We run placement machines that take integrated circuits from plastic shipping tubes. We need a vibratory stick feeder that brings the parts from three tubes to the machine's nozzle.

1. Take three tubes side by side, each 8.3 to 20 mm wide, 5 to 10 mm high, about 500 mm long and up to 0.2 kg full. Each lane's width is adjustable.
2. The tubes' rear support adjusts over at least 40 mm in height, and the tubes are held down.
3. The lane surface is 55 to 65 mm above the feeder table. The first part stops on a line that can be set 12 to 17 mm in front of the table's front hole. For 100 mm behind that line, no part of the feeder stands more than 8 mm above the lane. The nozzle presses with 1 N.
4. A part 20 mm long is replaced within 2 seconds. Speed is adjustable while running, and parts must not jump.
5. The table has two 4 mm holes, 90 mm apart along the feed direction. Its rear edge is 19 mm behind the rear hole and 8 mm thick. The feeder goes on and off without tools or loose pieces.
6. Room: 140 mm wide. Behind the edge, 60 mm below the table top is free. Under the table, 40 mm in from the edge and 40 mm down from the top is free.
7. Supply is 220 V, 50 Hz, with an earthed GB 1002 plug. The metal housing is earthed through less than 0.1 ohm, and accepts the 4 mm plug of an antistatic lead.
8. Two shifts a day at 15 to 35 °C. Lanes are wiped with alcohol; no oil or grease.
9. A hand leaning on the controls with 50 N does no harm.
10. Mass under 3 kg.
11. 500 a year, at a middle price; it must be repairable.

**Design reasoning**

**What the lanes and tubes ask for**

Three full tubes weigh 6 N, and the nozzle adds 1 N. I allow 15 N of hold-down so that the tubes stay seated while they shake. That makes 22 N downward, which I share roughly as 8 N on the rear support and 14 N on the deck. These forces are small. The hard parts are steady motion and a stroke that does not throw the parts off the lane.

**Shaking at 50 Hz, not 100**

A magnet fed with half waves pulls 50 times a second, and delaying each pulse sets the stroke. I choose a top stroke of 0.5 mm peak to peak. Full-wave drive at 100 Hz would give the same speed at half the stroke, but with twice the acceleration. At 50 Hz the upward acceleration at the end stop is already about 9 m/s², so at 100 Hz the parts would leave the deck.

A ball slide could guide the deck, but balls that roll a fraction of a millimetre fret, and grease is forbidden. Two leaf springs guide and return the deck with no sliding contact.

**Leaves that lean by different angles**

The tops of the leaves lean away from the pick-up end, the rear one by 6° and the front one by 16°. Their lines meet about 633 mm above the leaves' middles, over the deck's tail, and the deck swings about that point. The lanes therefore throw at about 16° where the guides begin and 21° at the stop. The vertical amplitude there is 0.25 × 233/633 = 0.092 mm, which at 50 Hz is 9.1 m/s², just under gravity. Two parallel leaves at 16° would shake the rear support up and down about twice as much.

Each leaf is hard 301 stainless strip, 32 × 0.5 mm, with 22 mm free. Together they give 2 × 12EI/L³ = 145 N/mm. With about 0.84 kg moving, the deck rings at 66 Hz when empty, above the drive. Strip of 0.4 mm would bring that to 47 Hz, below the drive; 0.6 mm would bring it to 87 Hz, close to the deck tail's own estimated 83 Hz.

An 8 mm pin in the base stands in a 9.2 mm hole in the carrier and limits travel to 0.6 mm each way. Bending stress in the front leaf is then 3Etδ/L², about 375 MPa, against a yield of some 965 MPa for full-hard strip. Running gives 156 MPa, reversed at 50 Hz; fatigue at the clamps is to be tested.

**Keeping the deck's tail quiet**

The deck is 353 × 100 × 6 mm, milled from 6061 plate. Three screws hold it to the carrier, the rearmost 130 mm from the front edge. If the deck lifted behind them, its free tail would grow from 166 to 223 mm and its frequency would drop to near 50 Hz. The carrier's top is therefore 0.1 mm hollow, and the screws spring the deck onto a 6 mm land at the carrier's rear end.

**The magnet and its gap**

The core is an EI 60 stack, 11 mm thick. With 6,000 turns on 220 V, its 220 mm² middle leg sees 311/(314 × 6,000 × 0.00022) = 0.75 T when the pulse starts at the voltage peak. Even a whole half wave would give at most 1.5 T, where the steel only begins to saturate. Base, carrier and spacer are aluminium, so they carry no flux past the gap. The gap is 0.7 mm at rest, and the stop pin leaves 0.1 mm of it, so the poles never meet. The core's 4 mm holes on M3 screws give the play for setting it. Through air, the winding stays at least 2.5 mm from all metal.

**Three lanes from four guides**

Swapping fixed lane plates would need a set for every tube width. Instead, four guides slide across the deck in two slots. Their screws travel 90 mm, and three lanes of 20 mm plus three guide widths of 10 mm use exactly that. Nuts slide in a track under the slots, which keeps them from turning.

Each 7.94 mm stainless rod carries six collars, two for each tube. Two 4.5 mm collars fit in the 10 mm that a guide leaves between tubes, so collars and guides can always line up. The rods hang on slotted links, clamped to the deck's edges by hand knobs.

**Where the controller goes**

The controller's case is 58 mm wide. Beside a 100 mm deck it would need 158 mm, and only 140 is allowed. It hangs behind the table on a tail sloping at 45°, and a 96 × 76 mm window in the deck leaves room above its knobs. With tubes in place, they are reached from behind, below the deck. The tail is 4 mm sheet: 50 N at the case's far end, 79 mm from the bend, deflects it about 0.4 mm. In 2 mm sheet that would be 3 mm.

**On and off the table**

Thumb screws from below would come away in the hand. A steel jaw reaches 11 mm under the table's edge instead, and a lever on a fixed M6 screw tightens it. Half a turn frees the jaw, which slides back 12 mm and clears the edge. Within a full turn the lever can also be pointed back, clear of the table. Two dowels in the foot locate the feeder.

**Processes for 500 a year**

- Deck, guides and end stop are milled. The foot, base and carrier start as bar and are milled too.
- The body is a sawn 80 × 40 × 3 mm extruded channel.
- Links, end plates, tail and leaves are laser-cut; the plates and tail are then bent, so their holes keep clear of the bends.
- Rods and collars are turned.
- The case, lid and bobbin are moulded, because they insulate mains parts. The case's cable holes are milled afterwards, which saves slides in its mould.
- Screws, pins, knobs, potentiometers, switch and strain reliefs are bought.

**Order of assembly**

1. Press the pins into the foot and lay the body on it.
2. Wind the coil, varnish it on the core, and screw the magnet to the base beside its stop pin.
3. Add carrier and leaves. Push the carrier back on the pin and set the gap with a 0.1 mm shim.
4. Screw the drive to the foot, then fit end plates, tail, case, wiring, board and lid.
5. Fit the deck with its guides and stop, then rods, links and jaw.
6. Test earth and insulation, set the top stroke with the knobs, and run with full tubes.

**Check against the brief**

1. Tubes: met. Lanes close fully and open to 20 mm; the hold-down rod's underside sets from 4.5 to 15 mm above the deck.
2. Rear support: met, 46 mm, but with a limit. The hold-down opens to 15 mm, so a straight tube 10 mm high that reaches the guides can rise to only about 17 mm above the deck at the rear. Steeper tubes must end nearer the hold-down, and how they feed is to be tested; if badly, the guides must be lengthened.
3. Pick-up: met. The lane is 60 mm high, the stop line sets from 11.8 to 18.2 mm, and the guide screws stand 5.7 mm above the lane. The nozzle's 1 N shifts the sprung deck by 1 × 233/633/145, or under 0.01 mm. With the stop fully forward, the last 6 mm of lane has no side guidance.
4. Speed: to be tested. I estimate 0.8 m/min on the slowest parts, or 1.5 s for 20 mm. The knobs set it while running; reaching them under loaded tubes is to be tested. Jumping: missed with the heaviest tubes, otherwise to be tested. At 0.5 mm stroke the margin is small. Nothing regulates the stroke, and I estimate that the heaviest tubes raise it by half or more, so the operator must turn it down. Until then the lanes see 1.5 × 9.1, or about 14 m/s², and parts jump. Before release, the controller must be made to sense the deck's stroke and hold it as set, and be proved with full tubes. The model doesn't yet have this stroke sensing and control.
5. Table: met for the pitch, 90 mm, and for the captive jaw, which slides 12 mm to clear 11. The dowels' fit isn't shown: m6 pins are over 4 mm, so h8 must be specified and checked with the table's holes.
6. Room: met. It is 122.6 mm wide and 48 mm deep behind the edge; the lever swings 32 mm in under the table, and its screw reaches 27 mm down.
7. Supply: plug met, GB 1002 with earth pin. A 4 mm hole in the body's 3 mm wall takes the antistatic plug, but must be kept free of anodising; its contact and the earth resistance are to be tested. The drive suits 50 Hz only.
8. Duty: no lubricant is needed, and alcohol doesn't harm the aluminium lanes; coil temperature and life are to be tested.
9. Leaning hand: to be tested. The tail sees under 40 MPa through its bolt holes, but the moulded case and lid are unproven. The jaw grips only 9 mm in front of the table's edge, so the hand puts 50 × 177/9, or about 1,000 N, on it. Jaw, screw and lever must be worked out for that before release.
10. Mass: met, 2.1 kg.
11. Price: not costed; quotes are still needed. Three screws free the deck and open the drive for repair.

Two risks remain. If all 0.6 kg of tubes moved rigidly with the deck, it would ring at 50 Hz and run onto its stop pin. I expect only part of that mass to follow, giving 57 to 60 Hz, and full tubes must prove it, and that the deck's tail stays above 50 Hz; if not, leaves and tail must be stiffened. The table also takes the shaking force: 0.25 mm at 50 Hz is 24.7 m/s², so a stroke held at 0.5 mm gives 0.84 × 24.7 = 21 N with the deck empty, and up to (0.84 + 0.6) × 24.7 = 36 N with full tubes. The buyer must be asked what the machine bears.

design.py (build123d, millimetres) builds the pieces and their assembly, and ends with product, the parts list, where each made piece names the folder of its shop programs. Its other words: bodies: what moves as one, the first standing still; joins: how the copies of a body hold; joints: a tree, each at 0 in the pose drawn; after: joints that move first; stops: copies that meet at the end of a range; loops: pins that close a linkage; cables: drawn only; order: each copy with the way it comes from, and how far; show: about six seconds of the product at work; stands: false if it is held, hung or bolted down; mounted: what a wall, door or bench holds; along: threaded on before the wire is fixed; part_of: the larger machine; in_place: wound, tied or threaded where it sits; carries: the load of its use; yearly: how many are made in a year; spec: the ratings, loads, sizes and flows of such a product; harnesses: wires and cables with their ends, holds and runs, cut to length. Part 1 of 2:

FILE: design.py
"""Three-lane vibratory stick feeder. Parts travel toward +x; x = 0 is the deck's front edge."""
from math import acos, asin, cos, degrees, radians, tan

from build123d import *


CLEAR = {3: 3.4, 4: 4.5, 6: 6.6}  # clearance holes by thread
TAP_DRILL = {2: 1.6, 2.5: 2.05, 3: 2.5, 4: 3.3, 5: 4.2, 6: 5}
RUN_OUT = 2  # drilled hole beyond a blind thread
CBORE_D, CBORE_DEPTH = 8, 4.5  # for M4 cap screws
DRAFT, LEAST_DRAFT = 1, 0.6
EDGE = 0.3  # chamfer on edges that parts and hands meet

# Deck
TABLE_Z = 48  # the placement machine's feeder table
DECK_Z = TABLE_Z + 60
DECK_L, DECK_W, DECK_T = 353, 100, 6
WINDOW_X, WINDOW_L, WINDOW_W, WINDOW_R = -276, 96, 76, 10
EAR_L, EAR_W = 20, 10
DECK_SCREWS = [(-130, -15), (-130, 15), (-106, 0)]
DECK_SINK = 8.6
CROSS_SLOTS, CROSS_SPAN, SLOT_W = (-60.5, -46.5), 90, 3.5

# Lanes, for three IC shipping tubes 8.3 to 20 wide, or fewer wider ones
GUIDE_L, GUIDE_W, GUIDE_T, GUIDE_TAPER, GUIDE_TIP = 60, 10, 4, 16, 3
LANE_PITCH = 29
GUIDE_Y = [-CROSS_SPAN / 2 + k * LANE_PITCH for k in range(4)]
STOP_W, STOP_T, STOP_SLOT, STOP_SCREW_X = 18, 3, 10, -8
STOP_SCREWS = [(STOP_SCREW_X, side * CROSS_SPAN / 2) for side in (-1, 1)]
STOP_GAP = 0.2
GUIDE_X = -STOP_W - STOP_GAP
GUIDE_HOLES = [(x - GUIDE_X, 0) for x in CROSS_SLOTS]
TRACK_L, TRACK_W, TRACK_DEPTH = 92, 5.6, 2.6  # keeps the M3 nuts under the slots from turning

# Tube supports; heights count from the clamp studs
REAR_X, MIDDLE_X = -345, -157.5
STUD_Z, STUD_TAP = DECK_Z - DECK_T / 2, 9
LINK_W, LINK_T, LINK_R, LINK_SLOT, LINK_END = 10, 3, 1.5, 4, 4
REAR_RISE, REAR_SLOT, REAR_DROP = 56, (0, 46), 5
MIDDLE_RISE, MIDDLE_SLOT, MIDDLE_DROP = 11.5, (-10, -0.5), 15  # the slot ends before the rod's screw can meet the knob
ROD_D, ROD_TAP = 7.94, 6  # 5/16 inch bright bar
COLLAR_D, COLLAR_W, COLLAR_BORE, COLLAR_PITCH, GRUB = 15, 4.5, 8, 18, 2.5
COLLAR_Y = [(k - 2.5) * COLLAR_PITCH for k in range(6)]
KNOB_AF, KNOB_L = 14.5, 7.5
INSERT_AF, INSERT_L, STUD_L, WASHER_T = 6, 4.5, 12, 0.8  # the stud's steel head bears on the washer

# Body
FOOT_L, FOOT_W, FOOT_T, FOOT_X = 170, 40, 10, -105
BODY_L, BODY_W, BODY_H, BODY_T = 226, 80, 40, 3
BODY_Z = TABLE_Z + FOOT_T
FLOOR_Z = BODY_Z + BODY_T
ESD_X, ESD_Z, ESD_D = -19.5, 6.5, 4  # takes the 4 mm plug of an antistatic lead
END_W, END_T, END_FLANGE, END_HOLE, BOLT_Y, REAR_END_X = 73, 2, 17, 11, 20, -206
END_H = BODY_H - BODY_T
FRONT_BOLTS = [(-END_HOLE, y) for y in (-BOLT_Y, BOLT_Y)]
TAIL_BOLTS = [(x, y) for x in (REAR_END_X - END_HOLE, -198) for y in (-BOLT_Y, BOLT_Y)]
FOOT_SCREWS = [(x, y) for x in (-160, -83) for y in (-12, 12)]
PINS, PIN_D, PIN_L, PIN_SEAT = [(-120, 0), (-30, 0)], 4, 16, 3.98  # ISO 2338 dowels for the feeder table
SERRATED_T = 0.8  # serrated washers bite through the anodising, and earth tail, body and end plates

# Table clamp: slacken the lever half a turn and slide the jaw back; lengths along the jaw count from its screw
TABLE_EDGE, TABLE_LIP = -139, 8  # the table's rear edge, and its thickness there
JAW_X, JAW_TRAVEL, JAW_DROP = TABLE_EDGE - 8, 12, 1
JAW_W, JAW_H, JAW_SLOT, HEEL_X, TOE_X, PAD_L, PAD_H = 20, 15, 6.3, -31, 19, 4, 0.5
RISER_X, RECESS_X, SHOULDER_X, SHOULDER_L = 3, -7.5, -25, 10  # a shoulder screw keeps the jaw square
HANDLE_L, HANDLE_W, HANDLE_T, HUB_D, DISC_T = 35, 9, 6, 13, 1.5

LEANS = (6, 16)  # rear and front
SEATS, BLOCK_T, BASE_W, CARRIER_W = (-185, -70), 10, 70, 40
LEAF_L, LEAF_W, LEAF_T, LEAF_FREE = 40, 32, 0.5, 22
HOLLOW, HOLLOW_L, LAND = 0.1, 40, 6  # the screws spring the deck onto the carrier's rear land, so its tail can't slap
LEAF_HOLES, LEAF_TAP, BAR_T = (32, 18), 7.5, 3
CLAMP_W = (LEAF_L - LEAF_FREE) / 2
BASE_TOP = FLOOR_Z + BLOCK_T
CARRIER_Z = DECK_Z - DECK_T - BLOCK_T
LEAF_Z = (BASE_TOP + CARRIER_Z) / 2
STROKE, AIR_GAP = 0.5, 0.7
LIMIT, LIMIT_D, LIMIT_L, LIMIT_SEAT, LIMIT_PLAY = (-171, 0), 8, 35, 7.97, 0.6  # a pin stops the carrier short of the poles and of bending the leaves

# Magnet: EI 60 laminations, on aluminium all round, so that no flux passes the gap by
POLE_X, CORE_L, CORE_W, CORE_T, LEG = -104, 40, 60, 11, 10
CORE_HOLE_D, CORE_WASHER_T = 4, 0.5  # the play on the M3 screws sets the air gap
CORE_HOLES = [(LEG / 2 - CORE_L, side * (CORE_W - LEG) / 2) for side in (-1, 1)]
BOBBIN_L, BOBBIN_WALL, FLANGE_T, BOBBIN_PLAY, COIL_BUILD = 29, 1.3, 1.5, 0.15, 5.6
BOBBIN_BORE = (2 * LEG + 2 * BOBBIN_PLAY, CORE_T + 2 * BOBBIN_PLAY)
BOBBIN_FLANGE, TAPE_T = (39.5, 29.5), 0.2  # the winding stays 2.5 or more through air from all metal
LEAD_PITCH, LEAD_NOTCH, TAG_Y, TAG_BOSS_D, TAG_BOSS_L = 7, 2, 10.5, 3.6, 3.5
TAG_D, TAG_SEAT, TAG_L = 1, 1.05, 9  # each pin is set in epoxy, and takes one end of the winding and its lead
TAGS = [(side * LEAD_PITCH / 2, TAG_Y) for side in (-1, 1)]
COIL_X = POLE_X - CORE_L + LEG
WELL_X, WELL_L, WELL_W, WELL_R = -114, 46, 44, 5  # the coil dips into the base
GROOVE_W, GROOVE_DEPTH = 14, 1.5  # the armature swings clear of the base
SPACER_H = CARRIER_Z - BASE_TOP - CORE_T
ARMATURE_X = POLE_X + AIR_GAP + LEG / 2
ARMATURE_Y = (-9, 9)
EARTH = (-155, -27)
CLIP, CLIP_REACH, CLIP_BORE, CLIP_W, CLIP_T = (-176, 30.5), 7, 3.6, 10, 0.8  # keeps the coil's wires off the rear leaf

# Controller; x runs up the slope, z out of the panel
SLOPE, KNEE_X, TAIL_L, TAIL_T, TAIL_R = 45, -230, 78, 4, 5
TAIL_FLAT, SCAR_D = 39, 6  # a hole clears the case's sprue scar
CASE_L, CASE_W, CASE_H, CASE_R, CASE_DOWN, LID_T = 83, 58, 40.5, 1.5, 37.5, 2.5
WALL, BOSS_D, PILOT_MOUTH, PILOT_END, PILOT_DEPTH = 2, 6, 2.4, 2.15, 11.5
PILLARS = [(x, y) for x in (-34.5, 34.5) for y in (-20.5, 20.5)]
PILLAR_CORE_D, LID_SINK, LIP_L, LIP_T, LIP_H, LIP_PLAY = 4.4, 5.6, 28, 1.4, 2, 0.2
POSTS, STUMPS = [(0, -20), (0, 20)], [(-22, -8), (22, -8)]  # bosses in the case
BOARD_L, BOARD_W, BOARD_T, HEADROOM = 60, 50, 1.6, 14
VOLTS = 220  # at 50 Hz only
EARTH_STUD, EARTH_WINDOW, NUT_H = (0, -9.5), 12, 3.2  # the stud stands in the tail, and clamps no plastic
BOARD_Z = CASE_H - HEADROOM - BOARD_T
PANEL_L, PANEL_W, PANEL_T = 59, 53, 0.8
POTS, TOGGLE = [(-17.5, -7.5), (17.5, -7.5)], (-10, 11)  # coarse and fine stroke; power
POT_BUSH, TOGGLE_BUSH, BUSH_H, PANEL_PLAY = 7, 6, 6, 0.5
POT_PIN_Y, FRAME_PIN_Y, PIN_PITCH, PIN_HOLE = -11, -4.5, 5, 1.3
SWITCH_PINS = [(-PIN_PITCH / 2, 0), (PIN_PITCH / 2, 0), (0, FRAME_PIN_Y)]
SHAFT_D, SHAFT_FLAT, SHAFT_TOP, POT_TURN, TOGGLE_THROW = 6, 1.5, 15.5, 300, 24
DIAL_D, DIAL_TOP_D, DIAL_H, SKIRT_D, SKIRT_H, SKIRT_CONE = 12.5, 11.5, 14, 17, 2.5, 1.5
DIAL_Z, DIAL_RECESS, DIAL_SEAT, DIAL_PLAY, DIAL_LEAD = 3.8, 2.6, 5, 0.08, 0.25
DIAL_GRUB, DIAL_GRUB_L, DIAL_GRUB_Z = 2, 4, 9
POINTER, TICKS, TICK_R, TICK_L, TICK_W, TICK_DEPTH = -120, 11, 10, 2, 0.15, 0.3
CABLE_D, CABLE_Y, INLET_Z = 5.1, 9, 16.5
CABLE_HOLES = [(-1, 16), (1, 10)]  # end and height: mains cord, coil cable
RELIEF_D, RELIEF_FLATS, RELIEF_HEAD, RELIEF_NECK, RELIEF_L = 11, 9.8, 4, 2.1, 5.5

HANK_AT, HANK_TURN, LOOP_R, STRAND = (-381, -69), -67, 19, 6.25
CORD_LEAD = [(-388, -59, 17), (-406, -35, 25), (-421, -18, 25), (-434, 2, 20), (-437, 21, 14), (-424, 40, 7), (-400, 45, 3), (-360, 23, 3), (-332, 10, 3)]

ON = (Align.CENTER, Align.CENTER, Align.MIN)
UNDER = (Align.CENTER, Align.CENTER, Align.MAX)


def tapped(d, depth):
    """A blind thread from z = 0 downward, with its tap drill's hole."""
    core, end = TAP_DRILL[d] / 2, depth + RUN_OUT
    with BuildPart(mode=Mode.PRIVATE) as hole:
        with BuildSketch(Plane.XZ):
            Polygon((0, 0), (0, -end - 0.6 * core), (core, -end), (core, -depth), (d / 2, -depth), (d / 2, 0), align=None)
        revolve(axis=Axis.Z)
    return hole.part


def seat(side):
    """The plane that a leaf lies on (-1 rear, 1 front): x up the leaf, z outward."""
    return Pos(SEATS[side > 0], 0, LEAF_Z) * Rot(Y=-LEANS[side > 0]) * Plane((0, 0, 0), (0, 0, 1), (side, 0, 0)).location


def relief_hole():
    """The double-D hole of a strain relief bushing; its flats keep the cord from twisting."""
    with BuildSketch(mode=Mode.PRIVATE) as hole:
        Circle(RELIEF_D / 2)
        Rectangle(2 * RELIEF_D, RELIEF_FLATS, mode=Mode.INTERSECT)
    return hole.sketch


def make_deck():
    with BuildPart() as deck:
        with BuildSketch():
            Rectangle(DECK_L, DECK_W, align=(Align.MAX, Align.CENTER))
            with Locations((WINDOW_X, 0)):
                RectangleRounded(WINDOW_L, WINDOW_W, WINDOW_R, mode=Mode.SUBTRACT)
            with Locations((-DECK_L, 0)):
                RectangleRounded(2 * EAR_L, DECK_W - 2 * EAR_W, WINDOW_R, mode=Mode.SUBTRACT)
        extrude(amount=-DECK_T)
        chamfer(deck.edges().group_by(Axis.Z)[-1], EDGE)
        with BuildSketch():
            with Locations(*[(x, 0) for x in CROSS_SLOTS]):
                SlotCenterToCenter(CROSS_SPAN, SLOT_W, rotation=90)
        extrude(amount=-DECK_T, mode=Mode.SUBTRACT)
        with BuildSketch(Plane.XY.offset(-DECK_T)):
            with Locations(*[(x, 0) for x in CROSS_SLOTS]):
                SlotCenterToCenter(TRACK_L, TRACK_W, rotation=90)
        extrude(amount=TRACK_DEPTH, mode=Mode.SUBTRACT)
        with Locations(*DECK_SCREWS):
            CounterSinkHole(CLEAR[4] / 2, DECK_SINK / 2, counter_sink_angle=90)
        with Locations(*STOP_SCREWS):
            Hole(3 / 2)
        for side in (-1, 1):
            with Locations(Plane((REAR_X, side * DECK_W / 2, -DECK_T / 2), z_dir=(0, side, 0))):
                Hole(3 / 2, EAR_W + 1)
            with Locations(Plane((MIDDLE_X, side * DECK_W / 2, -DECK_T / 2), z_dir=(0, side, 0))):
                add(tapped(3, STUD_TAP), mode=Mode.SUBTRACT)
    return deck.part


def make_guide():
    with BuildPart() as guide:
        with BuildSketch():
            half = [(0, GUIDE_W / 2), (GUIDE_TAPER - GUIDE_L, GUIDE_W / 2), (-GUIDE_L, GUIDE_TIP / 2)]
            Polygon(*half, *[(x, -y) for x, y in reversed(half)], align=None)
        extrude(amount=GUIDE_T)
        chamfer(guide.edges().group_by(Axis.Z)[-1], EDGE)
        with Locations(*GUIDE_HOLES):
            Hole(CLEAR[3] / 2)
    return guide.part


def make_end_stop():
    with BuildPart() as stop:
        Box(STOP_W, DECK_W, STOP_T, align=ON)
        chamfer(stop.edges().group_by(Axis.Z)[-1], EDGE)
        with BuildSketch():
            with GridLocations(0, CROSS_SPAN, 1, 2):
                SlotCenterToCenter(STOP_SLOT, SLOT_W)
        extrude(amount=STOP_T, mode=Mode.SUBTRACT)
    return stop.part


def slotted_link(rise, slot, drop):
    """The clamp stud is at the origin, the rod at x = rise."""
    with BuildPart() as link:
        with BuildSketch():
            with Locations((-drop, 0)):
                RectangleRounded(drop + rise + LINK_END, LINK_W, LINK_R, align=(Align.MIN, Align.CENTER))
            with Locations((sum(slot) / 2, 0)):
                SlotCenterToCenter(slot[1] - slot[0], LINK_SLOT, mode=Mode.SUBTRACT)
            with Locations((rise, 0)):
                Circle(CLEAR[3] / 2, mode=Mode.SUBTRACT)
        extrude(amount=LINK_T)
    return link.part


def make_upright():
    return slotted_link(REAR_RISE, REAR_SLOT, REAR_DROP)


def make_link():
    return slotted_link(MIDDLE_RISE, MIDDLE_SLOT, MIDDLE_DROP)


def make_rod():
    with BuildPart() as rod:
        Cylinder(ROD_D / 2, DECK_W)
        chamfer(rod.edges().filter_by(GeomType.CIRCLE), EDGE)
        with Locations(*rod.faces().filter_by(Axis.Z)):
            add(tapped(3, ROD_TAP), mode=Mode.SUBTRACT)
    return rod.part


def make_collar():
    with BuildPart() as collar:
        Cylinder(COLLAR_D / 2, COLLAR_W)
        chamfer(collar.edges().filter_by(GeomType.CIRCLE), EDGE)
        Hole(COLLAR_BORE / 2)
        with Locations(Plane.YZ):
            Cylinder(GRUB / 2, COLLAR_D, align=ON, mode=Mode.SUBTRACT)
    return collar.part


def make_body():
    with BuildPart() as body:
        with BuildSketch(Plane.YZ):
            Rectangle(BODY_W, BODY_H, align=(Align.CENTER, Align.MIN))
            with Locations((0, BODY_T)):
                Rectangle(BODY_W - 2 * BODY_T, BODY_H, align=(Align.CENTER, Align.MIN), mode=Mode.SUBTRACT)
        extrude(amount=-BODY_L)
        with Locations(*FRONT_BOLTS, *TAIL_BOLTS, *FOOT_SCREWS):
            Hole(CLEAR[4] / 2)
        with Locations((JAW_X, 0)):
            Hole(CLEAR[6] / 2)
        with Locations(Plane((ESD_X, -BODY_W / 2, ESD_Z), z_dir=(0, -1, 0))):
            Hole(ESD_D / 2, BODY_T)
    return body.part


def end_plate(inlet):
    """An angle that closes the body; its flange lies toward -x."""
    with BuildPart() as plate:
        with BuildSketch(Plane.XZ) as section:
            Polygon((0, 0), (0, END_H), (-END_T, END_H), (-END_T, END_T), (-END_FLANGE, END_T), (-END_FLANGE, 0), align=None)
            fillet(section.vertices().sort_by_distance((-END_T, END_T))[0], END_T)
            fillet(section.vertices().sort_by_distance((0, 0))[0], 2 * END_T)
        extrude(amount=END_W / 2, both=True)
        with Locations(*FRONT_BOLTS):
            Hole(CLEAR[4] / 2)
        if inlet:
            with BuildSketch(Plane.ZY.shift_origin((0, CABLE_Y, INLET_Z))):
                add(relief_hole())
            extrude(amount=END_T, mode=Mode.SUBTRACT)
    return plate.part


def make_front_plate():
    return end_plate(inlet=False)


def make_rear_plate():
    return end_plate(inlet=True)


def spring_block(width, z):
    """A bar at height z, with a slanted, tapped leaf seat at each end; its underside is z = 0."""
    low, high = [[(x + (LEAF_Z - z - h) * tan(radians(lean)), h) for x, lean in zip(SEATS, LEANS)] for h in (0, BLOCK_T)]
    with BuildPart(mode=Mode.PRIVATE) as block:
        with BuildSketch(Plane.XZ):
            Polygon(*low, *reversed(high), align=None)
        extrude(amount=width / 2, both=True)
        with Locations(*[Pos(Z=-z) * seat(side) for side in (-1, 1)]), GridLocations(*LEAF_HOLES, 2, 2):
            add(tapped(3, LEAF_TAP), mode=Mode.SUBTRACT)
    return block.part


def make_base():
    with BuildPart() as base:
        add(spring_block(BASE_W, FLOOR_Z))
        with BuildSketch():
            with Locations((WELL_X, 0)):
                RectangleRounded(WELL_L, WELL_W, WELL_R)
        extrude(amount=BLOCK_T, mode=Mode.SUBTRACT)
        with Locations((ARMATURE_X, 0, BLOCK_T)):
            Box(GROOVE_W, BASE_W, GROOVE_DEPTH, align=UNDER, mode=Mode.SUBTRACT)
        with Locations(LIMIT):
            Hole(LIMIT_SEAT / 2)
        with Locations(*FOOT_SCREWS, EARTH, CLIP):
            Hole(4 / 2)
        with Locations((POLE_X, 0)), Locations(*CORE_HOLES):
            Hole(3 / 2)
    return base.part


def make_carrier():
    with BuildPart() as carrier:
        add(spring_block(CARRIER_W, CARRIER_Z))
        top = carrier.faces().sort_by(Axis.Z)[-1].bounding_box()
        with BuildSketch(Plane.XZ.shift_origin((top.min.X + LAND, 0, BLOCK_T))):
            Polygon((0, 0), (0, -HOLLOW), (HOLLOW_L, -HOLLOW), (top.size.X - LAND, 0), align=None)
        extrude(amount=CARRIER_W / 2, both=True, mode=Mode.SUBTRACT)
        with Locations(*DECK_SCREWS):
            Hole(4 / 2)
        with Locations(*[(ARMATURE_X, y) for y in ARMATURE_Y]):
            Hole(3 / 2)
        with Locations(LIMIT):
            Hole(LIMIT_D / 2 + LIMIT_PLAY)
    return carrier.part


def make_leaf():
    with BuildPart() as leaf:
        Box(LEAF_L, LEAF_W, LEAF_T, align=ON)
        with GridLocations(*LEAF_HOLES, 2, 2):
            Hole(CLEAR[3] / 2)
    return leaf.part


def make_clamp_bar():
    """Its origin is the middle of the leaf that it clamps."""
    with BuildPart() as bar:
        with Locations(((LEAF_FREE + CLAMP_W) / 2, 0)):
            Box(CLAMP_W, LEAF_W, BAR_T, align=ON)
        with Locations((LEAF_HOLES[0] / 2, 0)), GridLocations(0, LEAF_HOLES[1], 1, 2):
            Hole(CLEAR[3] / 2)
    return bar.part


def make_core():
    """The pole faces are at x = 0."""
    with BuildPart() as core:
        with BuildSketch():
            Rectangle(CORE_L, CORE_W, align=(Align.MAX, Align.CENTER))
            with GridLocations(0, 3 * LEG, 1, 2):
                Rectangle(CORE_L - LEG, LEG, align=(Align.MAX, Align.CENTER), mode=Mode.SUBTRACT)
            with Locations(*CORE_HOLES):
                Circle(CORE_HOLE_D / 2, mode=Mode.SUBTRACT)
        extrude(amount=CORE_T)
    return core.part


def make_bobbin():
    wide, high = [size + 2 * BOBBIN_WALL for size in BOBBIN_BORE]
    middle = Plane.XZ.shift_origin((0, 0, BOBBIN_L / 2))
    with BuildPart() as bobbin:
        with BuildSketch(middle):
            Rectangle(wide, BOBBIN_L - FLANGE_T)
        extrude(amount=high / 2, both=True, taper=LEAST_DRAFT)
        fillet(bobbin.edges().filter_by(Axis.Z).filter_by(lambda edge: abs(edge.center().Y) > 1), BOBBIN_WALL)
        with BuildSketch(middle):
            with GridLocations(0, BOBBIN_L - FLANGE_T, 1, 2):
                Rectangle(BOBBIN_FLANGE[0], FLANGE_T)
        extrude(amount=BOBBIN_FLANGE[1] / 2, both=True, taper=LEAST_DRAFT)
        with BuildSketch():
            RectangleRounded(*BOBBIN_FLANGE, COIL_BUILD)
        extrude(amount=BOBBIN_L, mode=Mode.INTERSECT)
        with BuildSketch(Plane.XY.offset(BOBBIN_L)):
            Rectangle(*BOBBIN_BORE)
        extrude(amount=-BOBBIN_L, taper=-LEAST_DRAFT, mode=Mode.SUBTRACT)
        with BuildSketch(Plane.XY.offset(FLANGE_T / 2)):
            with Locations(*TAGS):
                Circle(TAG_BOSS_D / 2)
        extrude(amount=-FLANGE_T / 2 - TAG_BOSS_L, taper=DRAFT)
        with Locations(*TAGS):
            Cylinder(TAG_SEAT / 2, TAG_BOSS_L, align=UNDER, mode=Mode.SUBTRACT)
        with BuildSketch():
            with Locations(*[(x, BOBBIN_FLANGE[1] / 2) for x, _ in TAGS]):  # the wire's ends pass to their pins here
                RegularPolygon(LEAD_NOTCH, 3, rotation=-90)
        extrude(amount=FLANGE_T, mode=Mode.SUBTRACT)
    return bobbin.part


def winding(inner, outer):
    """A layer between the bobbin's flanges; its faces count from the bore."""
    with BuildPart() as layer:
        with BuildSketch(Plane.XY.offset(FLANGE_T)):
            for build, mode in ((outer, Mode.ADD), (inner, Mode.SUBTRACT)):
                RectangleRounded(*[size + 2 * build for size in BOBBIN_BORE], build, mode=mode)
        extrude(amount=BOBBIN_L - 2 * FLANGE_T)
    return layer.part


def make_coil():
    return winding(BOBBIN_WALL, BOBBIN_WALL + COIL_BUILD)


def make_coil_tape():
    return winding(BOBBIN_WALL + COIL_BUILD, BOBBIN_WALL + COIL_BUILD + TAPE_T)


def armature_bar(length, height):
    with BuildPart() as bar:
        Box(LEG, length, height, align=ON)
        with Locations(*[(0, y) for y in ARMATURE_Y]):
            Hole(CLEAR[3] / 2)
    return bar.part


def make_armature():
    return armature_bar(CORE_W, CORE_T)


def make_spacer():
    return armature_bar(CARRIER_W, SPACER_H)


def make_foot():
    with BuildPart() as foot:
        with Locations((FOOT_X, 0)):
            Box(FOOT_L, FOOT_W, FOOT_T, align=ON)
        with Locations(*[Pos(x, y) * Rot(X=180) for x, y in FOOT_SCREWS]):
            CounterBoreHole(CLEAR[4] / 2, CBORE_D / 2, CBORE_DEPTH)
        with Locations(*PINS):
            Hole(PIN_SEAT / 2)
        with Locations((JAW_X, 0)):
            Hole(6 / 2)
        with Locations((JAW_X + SHOULDER_X, 0)):
            Hole(5 / 2)
    return foot.part


def make_jaw():
    """A sliding strap clamp: the heel stands on the foot, the toe reaches under the table's lip."""
    heel, toe, low, recess = HEEL_X + PAD_L, TOE_X - PAD_L, -TABLE_LIP - PAD_H, JAW_DROP - SHOULDER_L
    with BuildPart() as jaw:
        with BuildSketch(Plane.XZ):
            Polygon((HEEL_X, 0), (HEEL_X, recess), (RECESS_X, recess), (RECESS_X, -JAW_H), (TOE_X, -JAW_H), (TOE_X, -TABLE_LIP),
                    (toe, -TABLE_LIP), (toe, low), (RISER_X, low), (RISER_X, -JAW_DROP), (heel, -JAW_DROP), (heel, 0), align=None)
        extrude(amount=JAW_W / 2, both=True)
        with BuildSketch():
            with Locations(((SHOULDER_X + JAW_TRAVEL) / 2, 0)):
                SlotCenterToCenter(JAW_TRAVEL - SHOULDER_X, JAW_SLOT)
        extrude(amount=-JAW_H, mode=Mode.SUBTRACT)
    return jaw.part


def make_clamp_lever():
    """A nut with a handle; it runs on the jaw's fixed screw, whose head keeps it on."""
    with BuildPart() as lever:
        with BuildSketch() as plan:
            Circle(HUB_D / 2)
            SlotCenterPoint((-HANDLE_L / 2, 0), (0, 0), HANDLE_W)
            fillet(plan.vertices().filter_by_position(Axis.X, -HUB_D / 2, 0), HANDLE_W)
        extrude(amount=-HANDLE_T)
        Hole(6 / 2)
    return lever.part


def make_tail():
    """The origin is where its two upper faces would meet."""
    down, under = Vector(-1, 0).rotate(Axis.Z, SLOPE), Vector(0, -TAIL_T).rotate(Axis.Z, SLOPE)
    crook = (TAIL_T * tan(radians(SLOPE / 2)), -TAIL_T)
    with BuildPart() as tail:
        with BuildSketch(Plane.XZ) as section:
            Polygon((TAIL_FLAT, 0), (0, 0), down * TAIL_L, down * TAIL_L + under, crook, (TAIL_FLAT, -TAIL_T), align=None)
            fillet(section.vertices().sort_by_distance(crook)[0], TAIL_R)
            fillet(section.vertices().sort_by_distance((0, 0))[0], TAIL_R + TAIL_T)
        extrude(amount=CASE_W / 2, both=True)
        with Locations((-KNEE_X, 0)), Locations(*TAIL_BOLTS):
            Hole(CLEAR[4] / 2)
        with Locations(Rot(Y=-SLOPE) * Pos(X=-CASE_DOWN)):
            Hole(SCAR_D / 2)
            with Locations(*POSTS, *STUMPS):
                Hole(CLEAR[3] / 2)
            with Locations(EARTH_STUD):
                Hole(CLEAR[4] / 2)
    return tail.part


def wall_x(z):
    """The outside of the case's end wall at height z."""
    return CASE_L / 2 - (CASE_H - z) * tan(radians(DRAFT))


def case_shell():
    """The case as moulded."""
    rim = Plane.XY.offset(CASE_H)
    with BuildPart() as case:
        with BuildSketch(rim):
            RectangleRounded(CASE_L, CASE_W, CASE_R)
        extrude(amount=-CASE_H, taper=DRAFT)
        with BuildSketch(rim):
            RectangleRounded(CASE_L - 2 * WALL, CASE_W - 2 * WALL, CASE_R)
            with Locations(*[(x + (BOSS_D if x > 0 else -BOSS_D), y) for x, y in PILLARS]):
                SlotCenterToCenter(2 * BOSS_D, BOSS_D, mode=Mode.SUBTRACT)
        extrude(amount=WALL - CASE_H, taper=DRAFT, mode=Mode.SUBTRACT)
        fillet(case.faces().filter_by(Axis.Z).sort_by(Axis.Z)[1].edges(), WALL / 4)
        for places, height in ((POSTS, BOARD_Z), (STUMPS, PILOT_DEPTH + WALL)):  # the tail's screws enter from below
            with Locations(*places):
                Cone(BOSS_D / 2 + height * tan(radians(DRAFT)), BOSS_D / 2, height, align=ON)
                Cone(PILOT_MOUTH / 2, PILOT_END / 2, PILOT_DEPTH, align=ON, mode=Mode.SUBTRACT)
        with Locations(*[(*at, BOARD_Z) for at in POSTS], *[(*at, CASE_H) for at in PILLARS]):
            Cone(PILOT_END / 2, PILOT_MOUTH / 2, PILOT_DEPTH, align=UNDER, mode=Mode.SUBTRACT)
        with Locations(*PILLARS):
            cored = CASE_H - PILOT_DEPTH - WALL
            Cone(PILLAR_CORE_D / 2, PILLAR_CORE_D / 2 - cored * tan(radians(DRAFT)), cored, align=ON, mode=Mode.SUBTRACT)
        with Locations(EARTH_STUD):
            Hole(EARTH_WINDOW / 2)
    return case.part


def make_case():
    shell = case_shell()
    with BuildPart() as case:
        add(shell)
        for side, z in CABLE_HOLES:
            with BuildSketch(Plane((side * CASE_L / 2, CABLE_Y, z), (0, 0, 1), (side, 0, 0))):
                add(relief_hole())
            extrude(amount=-2 * WALL, mode=Mode.SUBTRACT)
    return case.part


def panel_holes():
    with BuildSketch(mode=Mode.PRIVATE) as holes:
        with Locations(*POTS):
            Circle((POT_BUSH + PANEL_PLAY) / 2)
        with Locations(TOGGLE):
            Circle((TOGGLE_BUSH + PANEL_PLAY) / 2)
    return holes.sketch


def make_lid():
    inset = 2 * (WALL + LIP_PLAY) + LIP_T
    with BuildPart() as lid:
        with BuildSketch():
            RectangleRounded(CASE_L, CASE_W, CASE_R)
        extrude(amount=LID_T, taper=DRAFT)
        with BuildSketch():  # four lips find the case's walls
            with GridLocations(0, CASE_W - inset, 1, 2):
                Rectangle(2 * LIP_L, LIP_T)
            with GridLocations(CASE_L - inset, 0, 2, 1):
                Rectangle(LIP_T, LIP_L)
        extrude(amount=-LIP_H, taper=2 * DRAFT)
        extrude(panel_holes(), LID_T, mode=Mode.SUBTRACT)
        with Locations(*[(*at, LID_T) for at in PILLARS]):
            CounterSinkHole(CLEAR[3] / 2, LID_SINK / 2, counter_sink_angle=90)
    return lid.part


def tick_places():
    """The middle of each tick of the two scales, with x pointing away from the knob."""
    return [Pos(*at) * Rot(Z=POINTER - k * POT_TURN / (TICKS - 1)) * Pos(X=TICK_R) for at in POTS for k in range(TICKS)]


def make_panel():
    with BuildPart() as panel:
        Box(PANEL_L, PANEL_W, PANEL_T, align=ON)
        extrude(panel_holes(), PANEL_T, mode=Mode.SUBTRACT)
        with Locations((0, 0, PANEL_T)), Locations(*tick_places()):
            Box(TICK_L, TICK_W, TICK_DEPTH, align=UNDER, mode=Mode.SUBTRACT)
    return panel.part


def d_shaft(grow=0):
    """The section of a 6 mm potentiometer shaft, 4.5 over its flat."""
    with BuildSketch(mode=Mode.PRIVATE) as section:
        Circle(SHAFT_D / 2 + grow)
        split(bisect_by=Plane.YZ.offset(-SHAFT_FLAT - grow))
    return section.sketch


def make_board():
    with BuildPart() as board:
        Box(BOARD_L, BOARD_W, BOARD_T, align=ON)
        with Locations(*POSTS):
            Hole(3.2 / 2)
        with Locations(*POTS), Locations((0, POT_PIN_Y)), GridLocations(PIN_PITCH, 0, 3, 1):
            Hole(PIN_HOLE / 2)
        with Locations(TOGGLE), Locations(*SWITCH_PINS):
            Hole(PIN_HOLE / 2)
    return board.part


# Bought parts, to their catalogue sizes


def hexagon(across, z0, z1):
    with BuildPart(mode=Mode.PRIVATE) as prism:
        with BuildSketch(Plane.XY.offset(z0)):
            RegularPolygon(across / 2, 6, major_radius=False)
        extrude(amount=z1 - z0)
    return prism.part


def cross_recess(span, top):
    with BuildPart(mode=Mode.PRIVATE) as recess:
        with BuildSketch(Plane.XZ, Plane.YZ):
            Polygon((span / 2, top), (-span / 2, top), (-span / 6, top - span / 2), (span / 6, top - span / 2), align=None)
        extrude(amount=span / 9, both=True)
    return recess.part


def make_cap_screw(d, length):
    head, key = {3: (5.5, 2.5), 4: (7, 3)}[d]
    with BuildPart() as screw:
        Cylinder(head / 2, d, align=ON)
        chamfer(screw.edges().sort_by(Axis.Z)[-1], d / 10)
        Cylinder(d / 2, length, align=UNDER)
        add(hexagon(key, 0.45 * d, d), mode=Mode.SUBTRACT)
    return screw.part


def make_button_screw(d, length):
    head, key = {3: (5.7, 2), 4: (7.6, 2.5), 6: (10.5, 4)}[d]
    with BuildPart() as screw:
        with BuildSketch(Plane.XZ):
            with BuildLine():
                rim, crown = (head / 2, 0.08 * d), (0.4 * d, 0.55 * d)
                Polyline(crown, (0, 0.55 * d), (0, -length), (d / 2, -length), (d / 2, 0), (head / 2, 0), rim)
                RadiusArc(rim, crown, -d)
            make_face()
        revolve(axis=Axis.Z)
        add(hexagon(key, 0.2 * d, d), mode=Mode.SUBTRACT)
    return screw.part


def make_pan_screw(d, length):
    with BuildPart() as screw:
        Cylinder(0.95 * d, 0.8 * d, align=ON)
        fillet(screw.edges().sort_by(Axis.Z)[-1], 0.35 * d)
        Cylinder(d / 2, length, align=UNDER)
        add(cross_recess(d, 0.8 * d), mode=Mode.SUBTRACT)
    return screw.part


def make_sunk_screw(d, length, head):
    with BuildPart() as screw:
        Cone(d / 2, head / 2, (head - d) / 2, align=UNDER)
        Cylinder(d / 2, length, align=UNDER)
        add(cross_recess(1.1 * d, 0), mode=Mode.SUBTRACT)
    return screw.part


def make_set_screw(d, length):
    with BuildPart() as screw:
        Cylinder(d / 2, length, align=UNDER)
        chamfer(screw.edges().sort_by(Axis.Z)[0], EDGE)
        add(hexagon(d / 2, -1.5, 0), mode=Mode.SUBTRACT)
    return screw.part


def make_stud():
    with BuildPart() as bolt:
        add(hexagon(INSERT_AF, 0, INSERT_L))
        Cylinder(3 / 2, STUD_L, align=UNDER)
    return bolt.part


def make_clamp_knob():
    with BuildPart() as knob:
        with BuildSketch():
            RegularPolygon(KNOB_AF / 2, 6, major_radius=False)
        extrude(amount=KNOB_L, taper=DRAFT)
        chamfer(knob.edges().group_by(Axis.Z)[-1], 2 * EDGE)
        add(make_stud(), mode=Mode.SUBTRACT)
    return knob.part


def make_nut(d, across, height, collar=0):
    with BuildPart() as nut:
        add(hexagon(across, 0, height))
        Cylinder(0.45 * across, height + collar, align=ON)
        Hole(d / 2)
    return nut.part


def make_washer(bore, outside, thickness):
    with BuildPart() as washer:
        Cylinder(outside / 2, thickness, align=ON)
        Hole(bore / 2)
    return washer.part


def make_shoulder_screw():
    """ISO 7379; its shoulder ends at z = 0."""
    with BuildPart() as screw:
        Cylinder(5 / 2, 9.5, align=UNDER)
        Cylinder(6 / 2, SHOULDER_L, align=ON)
        with Locations((0, 0, SHOULDER_L)):
            Cylinder(10 / 2, 4.5, align=ON)
        add(hexagon(3, SHOULDER_L + 2, SHOULDER_L + 4.5), mode=Mode.SUBTRACT)
    return screw.part


def make_pin(d, length):
    with BuildPart() as pin:
        Cylinder(d / 2, length, align=ON)
        chamfer(pin.edges().filter_by(GeomType.CIRCLE), d / 10)
    return pin.part


def make_pot():
    """A 16 mm potentiometer; its shoulder is z = 0."""
    with BuildPart() as pot:
        Cylinder(8, 10, align=UNDER)
        Cylinder(POT_BUSH / 2, BUSH_H, align=ON)
        Cylinder(SHAFT_D / 2 + 0.03, BUSH_H, align=ON, mode=Mode.SUBTRACT)
        with Locations((0, POT_PIN_Y / 2 - 1, -8)):
            Box(14, -POT_PIN_Y, 2, align=UNDER)
        with Locations((0, POT_PIN_Y, -10)), GridLocations(PIN_PITCH, 0, 3, 1):
            Box(2, 0.4, HEADROOM - 10, align=UNDER)
            Cylinder(0.6, HEADROOM - 7, align=UNDER)
    return pot.part


def make_pot_shaft():
    with BuildPart() as shaft:
        Cylinder(SHAFT_D / 2, BUSH_H, align=ON)
        extrude(d_shaft(), SHAFT_TOP)
    return shaft.part


def make_dial():
    shoulder, depth, lean = SKIRT_H + SKIRT_CONE, SHAFT_TOP - DIAL_Z, SKIRT_H * tan(radians(DRAFT))
    with BuildPart() as dial:
        with BuildSketch(Plane.XZ):
            Polygon((0, DIAL_RECESS), (DIAL_D / 2 - lean, DIAL_RECESS), (DIAL_D / 2, 0), (SKIRT_D / 2, 0), (SKIRT_D / 2 - lean, SKIRT_H),
                    (DIAL_D / 2, shoulder), (DIAL_TOP_D / 2, DIAL_H), (0, DIAL_H), align=None)
        revolve(axis=Axis.Z)
        fillet(dial.edges().sort_by(Axis.Z)[-1], 2 * EDGE)
        extrude(d_shaft(DIAL_PLAY), depth, mode=Mode.SUBTRACT)
        extrude(d_shaft(DIAL_LEAD), depth - DIAL_SEAT, taper=DRAFT, mode=Mode.SUBTRACT)
        with BuildSketch(Plane.XY.offset(shoulder)):  # the pointer, a vee down its side
            with Locations((DIAL_D / 2, 0)):
                RegularPolygon(DIAL_D - DIAL_TOP_D, 3, rotation=180)
        extrude(amount=DIAL_H, dir=(DIAL_TOP_D - DIAL_D, 0, 2 * (DIAL_H - shoulder)), mode=Mode.SUBTRACT)
        with Locations(Plane((0, 0, DIAL_GRUB_Z), z_dir=(-1, 0, 0))):
            Cylinder(DIAL_GRUB / 2, DIAL_D, align=ON, mode=Mode.SUBTRACT)
    return dial.part


def make_switch():
    """A miniature toggle switch; its shoulder is z = 0. The leg of its frame earths bush and lever."""
    with BuildPart() as switch:
        Box(13, 8, 10, align=UNDER)
        Cylinder(TOGGLE_BUSH / 2, BUSH_H, align=ON)
        with Locations((0, 0, BUSH_H - 1)):
            Sphere(2.23, mode=Mode.SUBTRACT)
        with Locations(*SWITCH_PINS):
            Cylinder(0.6, HEADROOM + 3, align=UNDER)
    return switch.part


def make_switch_lever():
    with BuildPart() as lever:
        Cone(1, 1.4, 10, align=ON)
        fillet(lever.edges().sort_by(Axis.Z)[-1], 1)
        Sphere(2.2)
    return lever.part


def make_strain_relief():
    """Its head stands on z = 0, and its barb springs out behind the wall."""
    bore, r = CABLE_D / 2 - 0.05, RELIEF_D / 2
    with BuildPart() as relief:
        with BuildSketch(Plane.XZ):
            Polygon((bore, RELIEF_HEAD), (bore, -RELIEF_L), (r - 0.5, -RELIEF_L), (r + 0.4, -RELIEF_NECK), (r - 0.05, -RELIEF_NECK),
                    (r - 0.05, 0), (r + 1, 0), (r, RELIEF_HEAD), align=None)
        revolve(axis=Axis.Z)
        with GridLocations(0, RELIEF_FLATS - 0.1 + r, 1, 2):
            Box(2 * RELIEF_D, r, RELIEF_L, align=UNDER, mode=Mode.SUBTRACT)
    return relief.part


def make_wire_clip():
    """A P-clip; its screw is at the origin."""
    with BuildPart() as clip:
        with BuildSketch(Plane.YZ):
            with Locations((-CLIP_REACH, 0)):
                Rectangle(CLIP_REACH + CLIP_W / 2, 2 * CLIP_T, align=Align.MIN)
            with Locations((-CLIP_REACH, CLIP_BORE / 2 + CLIP_T)):
                Circle(CLIP_BORE / 2 + CLIP_T)
                Circle(CLIP_BORE / 2, mode=Mode.SUBTRACT)
        extrude(amount=CLIP_W / 2, both=True)
        Hole(CLEAR[4] / 2)
    return clip.part


def make_plug():
    """A moulded flat-blade plug with the three pins of GB 1002 (type I), for 220 V 50 Hz; the cord leaves at z = 0."""
    with BuildPart() as plug:
        Cone(3.1, 3.6, 20, align=ON)
        for z, wide, high in ((20, 11, 11), (34, 18, 17), (46, 20, 24)):
            with BuildSketch(Plane.XY.offset(z)):
                RectangleRounded(wide, high, 5)
        loft(ruled=True)
        with Locations(*[Pos(side * 6.85, -7, 46) * Rot(Z=-side * 30) for side in (-1, 1)]):
            Box(1.5, 6.3, 18, align=ON)
        with Locations((0, 7.25, 46)):  # earth pin
            Box(1.5, 6.3, 21, align=ON)
    return plug.part


def make_twist_tie():
    with BuildPart() as tie:
        with BuildSketch(Plane.YZ):
            RectangleRounded(2 * STRAND + 1.5, 3 * STRAND + 1, STRAND / 2 + 0.5)
            with Locations((-STRAND, STRAND / 2)):
                Rectangle(9, 1.5, align=(Align.MAX, Align.CENTER))
            RectangleRounded(2 * STRAND + 0.5, 3 * STRAND, STRAND / 2, mode=Mode.SUBTRACT)
        extrude(amount=1, both=True)
    return tie.part

# Places
SIDES = (-1, 1)
DECK, BODY, FLOOR = Pos(Z=DECK_Z), Pos(Z=BODY_Z), Pos(Z=FLOOR_Z)
FLIP = Rot(X=180)
STUDS = [Plane((x, side * DECK_W / 2, STUD_Z), (0, 0, 1), (0, side, 0)).location for x in (REAR_X, MIDDLE_X) for side in SIDES]
KNOBS = [stud * Pos(Z=LINK_T + WASHER_T) * Rot(Z=30) for stud in STUDS]
RODS = [Plane((x, 0, STUD_Z + rise), (0, 0, 1), (0, 1, 0)).location for x, rise in ((REAR_X, REAR_RISE), (MIDDLE_X, MIDDLE_RISE))]
COLLARS = [rod * Pos(Z=y) for rod in RODS for y in COLLAR_Y]
CLAMPS = [seat(side) * Pos(Z=LEAF_T) * Rot(Z=turn) for turn in (180, 0) for side in SIDES]
COIL = Plane.YZ.shift_origin((0, 0, BASE_TOP + CORE_T / 2)).offset(COIL_X).location
CASE = Pos(KNEE_X, 0, BODY_Z) * Rot(Y=-SLOPE) * Pos(X=-CASE_DOWN)
LID = CASE * Pos(Z=CASE_H)
CONTROLS = [LID * Pos(*at) for at in POTS]
SHAFTS = [control * Rot(Z=POINTER) for control in CONTROLS]
SWITCH = LID * Pos(*TOGGLE)
LEVER = SWITCH * Pos(Z=BUSH_H - 1) * Rot(Y=-TOGGLE_THROW / 2)
RELIEFS = [CASE * Pos(side * wall_x(z), CABLE_Y, z) * Rot(Y=side * (90 + DRAFT)) for side, z in CABLE_HOLES]
RELIEFS += [FLOOR * Pos(REAR_END_X - END_T, CABLE_Y, INLET_Z) * Rot(Y=-90)]
JAW = Pos(JAW_X, 0, TABLE_Z)
HANDLE = JAW * Pos(Z=-JAW_H - DISC_T)
EARTH_POST = CASE * Pos(*EARTH_STUD)
EARTH_TIERS = [EARTH_POST * Pos(Z=k * (SERRATED_T + NUT_H)) for k in range(3)]  # one nut for the stud, and one for each ring terminal
EARTH_HEADS = [Pos(*EARTH, BASE_TOP), EARTH_POST * Pos(Z=-TAIL_T) * FLIP]
BOLT_HEADS = [BODY * Pos(*at, -TAIL_T if at in TAIL_BOLTS else 0) * FLIP for at in TAIL_BOLTS + FRONT_BOLTS]
BOLT_NUTS = [FLOOR * Pos(*at, 0 if at in TAIL_BOLTS[2:] else END_T) for at in TAIL_BOLTS + FRONT_BOLTS]
ON_WASHER = Pos(Z=SERRATED_T)
HANK = Pos(*HANK_AT) * Rot(Z=HANK_TURN)
PLUG = HANK * Pos(2, -STRAND / 2, 1.6 * STRAND) * Rot(Z=-77) * Rot(X=90) * Rot(Z=90)

if __name__ == "__main__":
    assembly = Compound(children=[
        BODY * make_body(),  # Body-1
        Pos(Z=TABLE_Z) * make_foot(),  # Foot-1
        *[Pos(*at, BODY_Z - PIN_L) * make_pin(PIN_D, PIN_L) for at in PINS],  # Locating pin
        JAW * make_jaw(),  # Jaw-1
        JAW * Pos(X=SHOULDER_X) * FLIP * make_shoulder_screw(),  # Shoulder screw-1
        HANDLE * make_washer(6.4, 14, DISC_T),  # Jaw washer-1
        HANDLE * make_clamp_lever(),  # Clamp lever-1
        HANDLE * Pos(Z=-HANDLE_T - JAW_DROP) * FLIP * make_button_screw(6, 35),  # Jaw screw-1
        *[Pos(*at, TABLE_Z + CBORE_DEPTH) * FLIP * make_cap_screw(4, 16) for at in FOOT_SCREWS],  # Foot screw
        FLOOR * make_front_plate(),  # Front plate-1
        FLOOR * Pos(X=REAR_END_X) * make_rear_plate(),  # Rear plate-1
        BODY * Pos(X=KNEE_X) * make_tail(),  # Tail-1
        *[head * ON_WASHER * make_button_screw(4, 16) for head in BOLT_HEADS[:4]],  # Tail screw
        *[head * ON_WASHER * make_button_screw(4, 12) for head in BOLT_HEADS[4:]],  # Body screw
        *[nut * ON_WASHER * make_nut(4, 7, NUT_H, 1.8) for nut in BOLT_NUTS],  # Lock nut
        FLOOR * make_base(),  # Base-1
        FLOOR * Pos(*LIMIT) * make_pin(LIMIT_D, LIMIT_L),  # Stop pin-1
        Pos(*CLIP, BASE_TOP) * make_wire_clip(),  # Wire clip-1
        Pos(*CLIP, BASE_TOP + 2 * CLIP_T) * make_pan_screw(4, 8),  # Clip screw-1
        *[face * make_washer(4.3, 8, SERRATED_T) for face in EARTH_HEADS + EARTH_TIERS + BOLT_HEADS + BOLT_NUTS],  # Earth washer
        EARTH_HEADS[0] * ON_WASHER * make_pan_screw(4, 8),  # Earth screw-1
        EARTH_HEADS[1] * ON_WASHER * make_pan_screw(4, 20),  # Earth stud-1
        *[tier * ON_WASHER * make_nut(4, 7, NUT_H) for tier in EARTH_TIERS],  # Earth nut
        Pos(POLE_X, 0, BASE_TOP) * make_core(),  # Core-1
        *[Pos(POLE_X + x, y, BASE_TOP + CORE_T) * make_washer(3.2, 7, CORE_WASHER_T) for x, y in CORE_HOLES],  # Core washer
        *[Pos(POLE_X + x, y, BASE_TOP + CORE_T + CORE_WASHER_T) * make_cap_screw(3, 20) for x, y in CORE_HOLES],  # Core screw
        COIL * make_bobbin(),  # Bobbin-1
        COIL * make_coil(),  # Coil-1
        COIL * make_coil_tape(),  # Coil tape-1
        *[COIL * Pos(*at, -TAG_L) * make_pin(TAG_D, TAG_L) for at in TAGS],  # Terminal pin
        *[seat(side) * make_leaf() for side in SIDES],  # Leaf spring
        *[clamp * make_clamp_bar() for clamp in CLAMPS],  # Clamp bar
        *[clamp * Pos(LEAF_HOLES[0] / 2, side * LEAF_HOLES[1] / 2, BAR_T) * make_cap_screw(3, 10) for clamp in CLAMPS for side in SIDES],  # Leaf screw
        Pos(Z=CARRIER_Z) * make_carrier(),  # Carrier-1
        Pos(ARMATURE_X, 0, BASE_TOP + CORE_T) * make_spacer(),  # Spacer-1
        Pos(ARMATURE_X, 0, BASE_TOP) * make_armature(),  # Armature-1
        *[Pos(ARMATURE_X, y, BASE_TOP) * FLIP * make_cap_screw(3, 30) for y in ARMATURE_Y],  # Armature screw
        DECK * make_deck(),  # Deck-1
        *[DECK * Pos(*at, (7.5 - DECK_SINK) / 2) * make_sunk_screw(4, 14, 7.5) for at in DECK_SCREWS],  # Deck screw
        *[DECK * Pos(GUIDE_X, y) * make_guide() for y in GUIDE_Y],  # Guide
        *[DECK * Pos(x, y, TRACK_DEPTH - DECK_T) * FLIP * Rot(Z=90) * make_nut(3, 5.5, 2.4, 1.5) for y in GUIDE_Y for x in CROSS_SLOTS],  # Guide nut
        *[DECK * Pos(x, y, GUIDE_T) * make_button_screw(3, 12) for y in GUIDE_Y for x in CROSS_SLOTS],  # Guide screw
        DECK * Pos(X=-STOP_W / 2) * make_end_stop(),  # End stop-1
        *[DECK * Pos(*at, STOP_T) * make_button_screw(3, 8) for at in STOP_SCREWS],  # Stop screw
        *[stud * make_upright() for stud in STUDS[:2]],  # Upright
        *[stud * make_link() for stud in STUDS[2:]],  # Link
        *[stud * Pos(Z=LINK_T) * make_washer(3.2, 9, WASHER_T) for stud in STUDS],  # Knob washer
        *[knob * make_clamp_knob() for knob in KNOBS],  # Clamp knob
        *[knob * make_stud() for knob in KNOBS],  # Stud
        *[rod * make_rod() for rod in RODS],  # Rod
        *[rod * Rot(X=turn) * Pos(Z=DECK_W / 2 + LINK_T) * make_cap_screw(3, 8) for rod in RODS for turn in (180, 0)],  # Rod screw
        *[collar * make_collar() for collar in COLLARS],  # Collar
        *[collar * Rot(Y=90) * Pos(Z=ROD_D / 2 + 3) * make_set_screw(GRUB, 3) for collar in COLLARS],  # Set screw
        CASE * make_case(),  # Case-1
        *[CASE * Pos(*at, -TAIL_T) * FLIP * make_pan_screw(2.9, 13) for at in POSTS + STUMPS],  # Case screw
        CASE * Pos(Z=BOARD_Z) * make_board(),  # Board-1
        *[CASE * Pos(*at, BOARD_Z + BOARD_T) * make_pan_screw(2.9, 9.5) for at in POSTS],  # Board screw
        CONTROLS[0] * make_pot(),  # Potentiometer-1
        CONTROLS[1] * make_pot(),  # Fine potentiometer-1
        SHAFTS[0] * make_pot_shaft(),  # Potentiometer shaft-1
        SHAFTS[1] * make_pot_shaft(),  # Fine potentiometer shaft-1
        SWITCH * make_switch(),  # Switch-1
        LEVER * make_switch_lever(),  # Switch lever-1
        LID * make_lid(),  # Lid-1
        *[LID * Pos(*at, LID_T + (5.5 - LID_SINK) / 2) * make_sunk_screw(2.9, 9.5, 5.5) for at in PILLARS],  # Lid screw
        LID * Pos(Z=LID_T) * make_panel(),  # Panel-1
        *[control * Pos(Z=LID_T + PANEL_T) * make_nut(POT_BUSH, 10, 2) for control in CONTROLS],  # Potentiometer nut
        SWITCH * Pos(Z=LID_T + PANEL_T) * make_nut(TOGGLE_BUSH, 8, 2),  # Switch nut-1
        *[shaft * Pos(Z=DIAL_Z) * make_dial() for shaft in SHAFTS],  # Dial
        *[shaft * Pos(-SHAFT_FLAT - DIAL_GRUB_L, 0, DIAL_Z + DIAL_GRUB_Z) * Rot(Y=-90) * make_set_screw(DIAL_GRUB, DIAL_GRUB_L) for shaft in SHAFTS],  # Dial screw
        *[relief * make_strain_relief() for relief in RELIEFS],  # Strain relief
        PLUG * make_plug(),  # Plug-1
        HANK * Pos(Z=1.6 * STRAND) * make_twist_tie(),  # Twist tie-1
    ])


def copies(name, first, last):
    return [f"{name}-{k}" for k in range(first, last + 1)]


def point(place, *offset):
    return tuple((place * Pos(*offset)).position) if offset else tuple(place.position)


def way(place, *direction):
    return tuple((place * Pos(*direction)).position - place.position)


def made(folder, material, finish, **more):
    return {"folder": folder, "material": material, "finish": finish, **more}


def unit(name, material, finish, grams, **more):
    return {"bought": name, "material": material, "finish": finish, "grams": grams, **more}


def thread(male, d, pitch, z0, z1):
    return [{"male": male, "d": d, "pitch": pitch, "from": [0, 0, z0], "to": [0, 0, z1]}]


def put(names, source, travel=40):
    return {"put": names, "from": source, "travel": travel}


def joint(name, kind, on, at, axis, limits, **more):
    return {"name": name, "type": kind, "on": on, "moves": name, "at": at, "axis": axis, "range": limits, **more}


def grip(k):
    return {"by": f"Strain relief-{k}", "at": point(RELIEFS[k - 1], 0, 0, -1), "along": way(RELIEFS[k - 1], *UP)}


def strand(column, layer, x=0):
    """Where the cord passes the tie."""
    return Vector(x, column * STRAND / 2, (layer + 0.6) * STRAND)


def loop(reach, skew, leaves, returns):
    """One loop of the hank, from one strand in the tie round to the next."""
    out = 1 if reach > 0 else -1
    hand, centre = out * leaves[0], Vector(reach - out * LOOP_R, skew)
    start, end = strand(*leaves, out * 2 * STRAND), strand(*returns, out * 2 * STRAND)
    spoke = (centre - Vector(start.X, 0)).normalized() * LOOP_R
    bight = [centre + spoke.rotate(Axis.Z, hand * (105 - 30 * k)) + (0, 0, start.Z + (end.Z - start.Z) * k / 7) for k in range(8)]
    return [point(HANK, *at) for at in (start, *bight, end)]


def in_case(start, length, path, end, side=1):
    return [start, length, *[point(CASE, side * x, y, z) for x, y, z in path], end]


def service_loops(side):
    """Slack under the board, which is soldered before it is screwed down. The live cores are tied to each other; the earth core is the longest."""
    return [{"via": in_case("strip", 75, [(18, 6, 11), (10, 9, 10), (12, 18, 9), (22, 18, 13)], "board", side), "cover": "ties"},
            in_case("strip", 100, [(20, 5, 15), (9, 1, 15), (15, -2, 8), (29, -2, 6), (32, -14, 6), (20, -22, 6)], "pe", side)]


def earth_ring(tier, side):
    return {"on": "Earth stud-1", "by": "ring M4", "at": point(EARTH_TIERS[tier]), "out": way(CASE, side * 0.8, -0.6, 0), "row": OUT}


def setting(name, on, at, axis, clamped, low, high, **more):
    """A slide that is set by hand, and its stops; low and high give each end's travel and the two copies that meet there."""
    slide = joint(name, "slide", on, at, axis, [low[0], high[0]], holds_by=clamped, **more)
    return slide, [{"joint": name, "at": travel, "between": pair} for travel, *pair in (low, high)]


def support_settings(k, name, on, link, low, high):
    """Rod k rises on its two links, and its collars slide between them; a loose collar also turns"""
    knobs = (2 * k - 1, 2 * k)
    row = [f"{link}-1", *copies("Collar", 6 * k - 5, 6 * k), f"{link}-2"]
    end = (DECK_W - COLLAR_W) / 2 - COLLAR_Y[-1]
    gaps = [end, *[COLLAR_PITCH - COLLAR_W] * 5, end]
    return [setting(name, on, point(RODS[k - 1]), UP, [f"Knob washer-{knobs[0]}", row[0]], low, high, after={f"knob {n}": 180 for n in knobs}),
            *[setting(f"collar {n}", name, point(COLLARS[n - 1]), FAR, [f"Set screw-{n}", f"Rod-{k}"],
                      (-gaps[i], row[i + 1], row[i]), (gaps[i + 1], row[i + 1], row[i + 2])) for i, n in enumerate(range(6 * k - 5, 6 * k + 1))]]


def guide_setting(k):
    guide, screw, y, lane = f"Guide-{k}", f"Guide screw-{2 * k}", GUIDE_Y[k - 1], LANE_PITCH - GUIDE_W
    low = (-lane, guide, f"Guide-{k - 1}") if k > 1 else (-CROSS_SPAN / 2 - SLOT_PLAY - y, screw, "Deck-1")
    high = (lane, guide, f"Guide-{k + 1}") if k < 4 else (CROSS_SPAN / 2 + SLOT_PLAY - y, screw, "Deck-1")
    return setting(f"guide {k}", "deck", (sum(CROSS_SLOTS) / 2, y, DECK_Z), FAR, [guide, "Deck-1"], low, high)


def cores(nets):
    return [[net, pin, pin, colour, amps] for net, pin, colour, amps in zip(nets, "123", ("brown", "blue", "green-yellow"), (0.05, 0.05, 0))]


def support_steps(k, link):
    """Rod k takes its collars, then a link at each end."""
    return [{"put": [f"Rod-{k}"]},
            *[put([collar], FAR, 110) for collar in copies("Collar", 6 * k - 5, 6 * k)],
            put(copies("Set screw", 6 * k - 5, 6 * k), UP),
            put([f"{link}-1"], NEAR), put([f"Rod screw-{2 * k - 1}"], NEAR),
            put([f"{link}-2"], FAR), put([f"Rod screw-{2 * k}"], FAR)]


UP, DOWN, NEAR, FAR, FRONT, BACK = (0, 0, 1), (0, 0, -1), (0, -1, 0), (0, 1, 0), (1, 0, 0), (-1, 0, 0)
OUT, IN = way(CASE, *UP), way(CASE, *DOWN)
ALUMINIUM, SHEET, STEEL, STAINLESS = "aluminium 6061-T6", "aluminium 5052-H32", "mild steel S235", "stainless steel 303"
POT, FINE_POT = [f"potentiometer 16 mm {ohms} linear 250 V 0.2 W, insulated 6 mm D shaft" for ohms in ("250k", "25k")]
POT_UNITS = [[f"{name}-1", f"{name} shaft-1"] for name in ("Potentiometer", "Fine potentiometer")]
TOGGLE_SWITCH = "miniature toggle switch on-off 250 V 3 A, long board pins and frame leg"
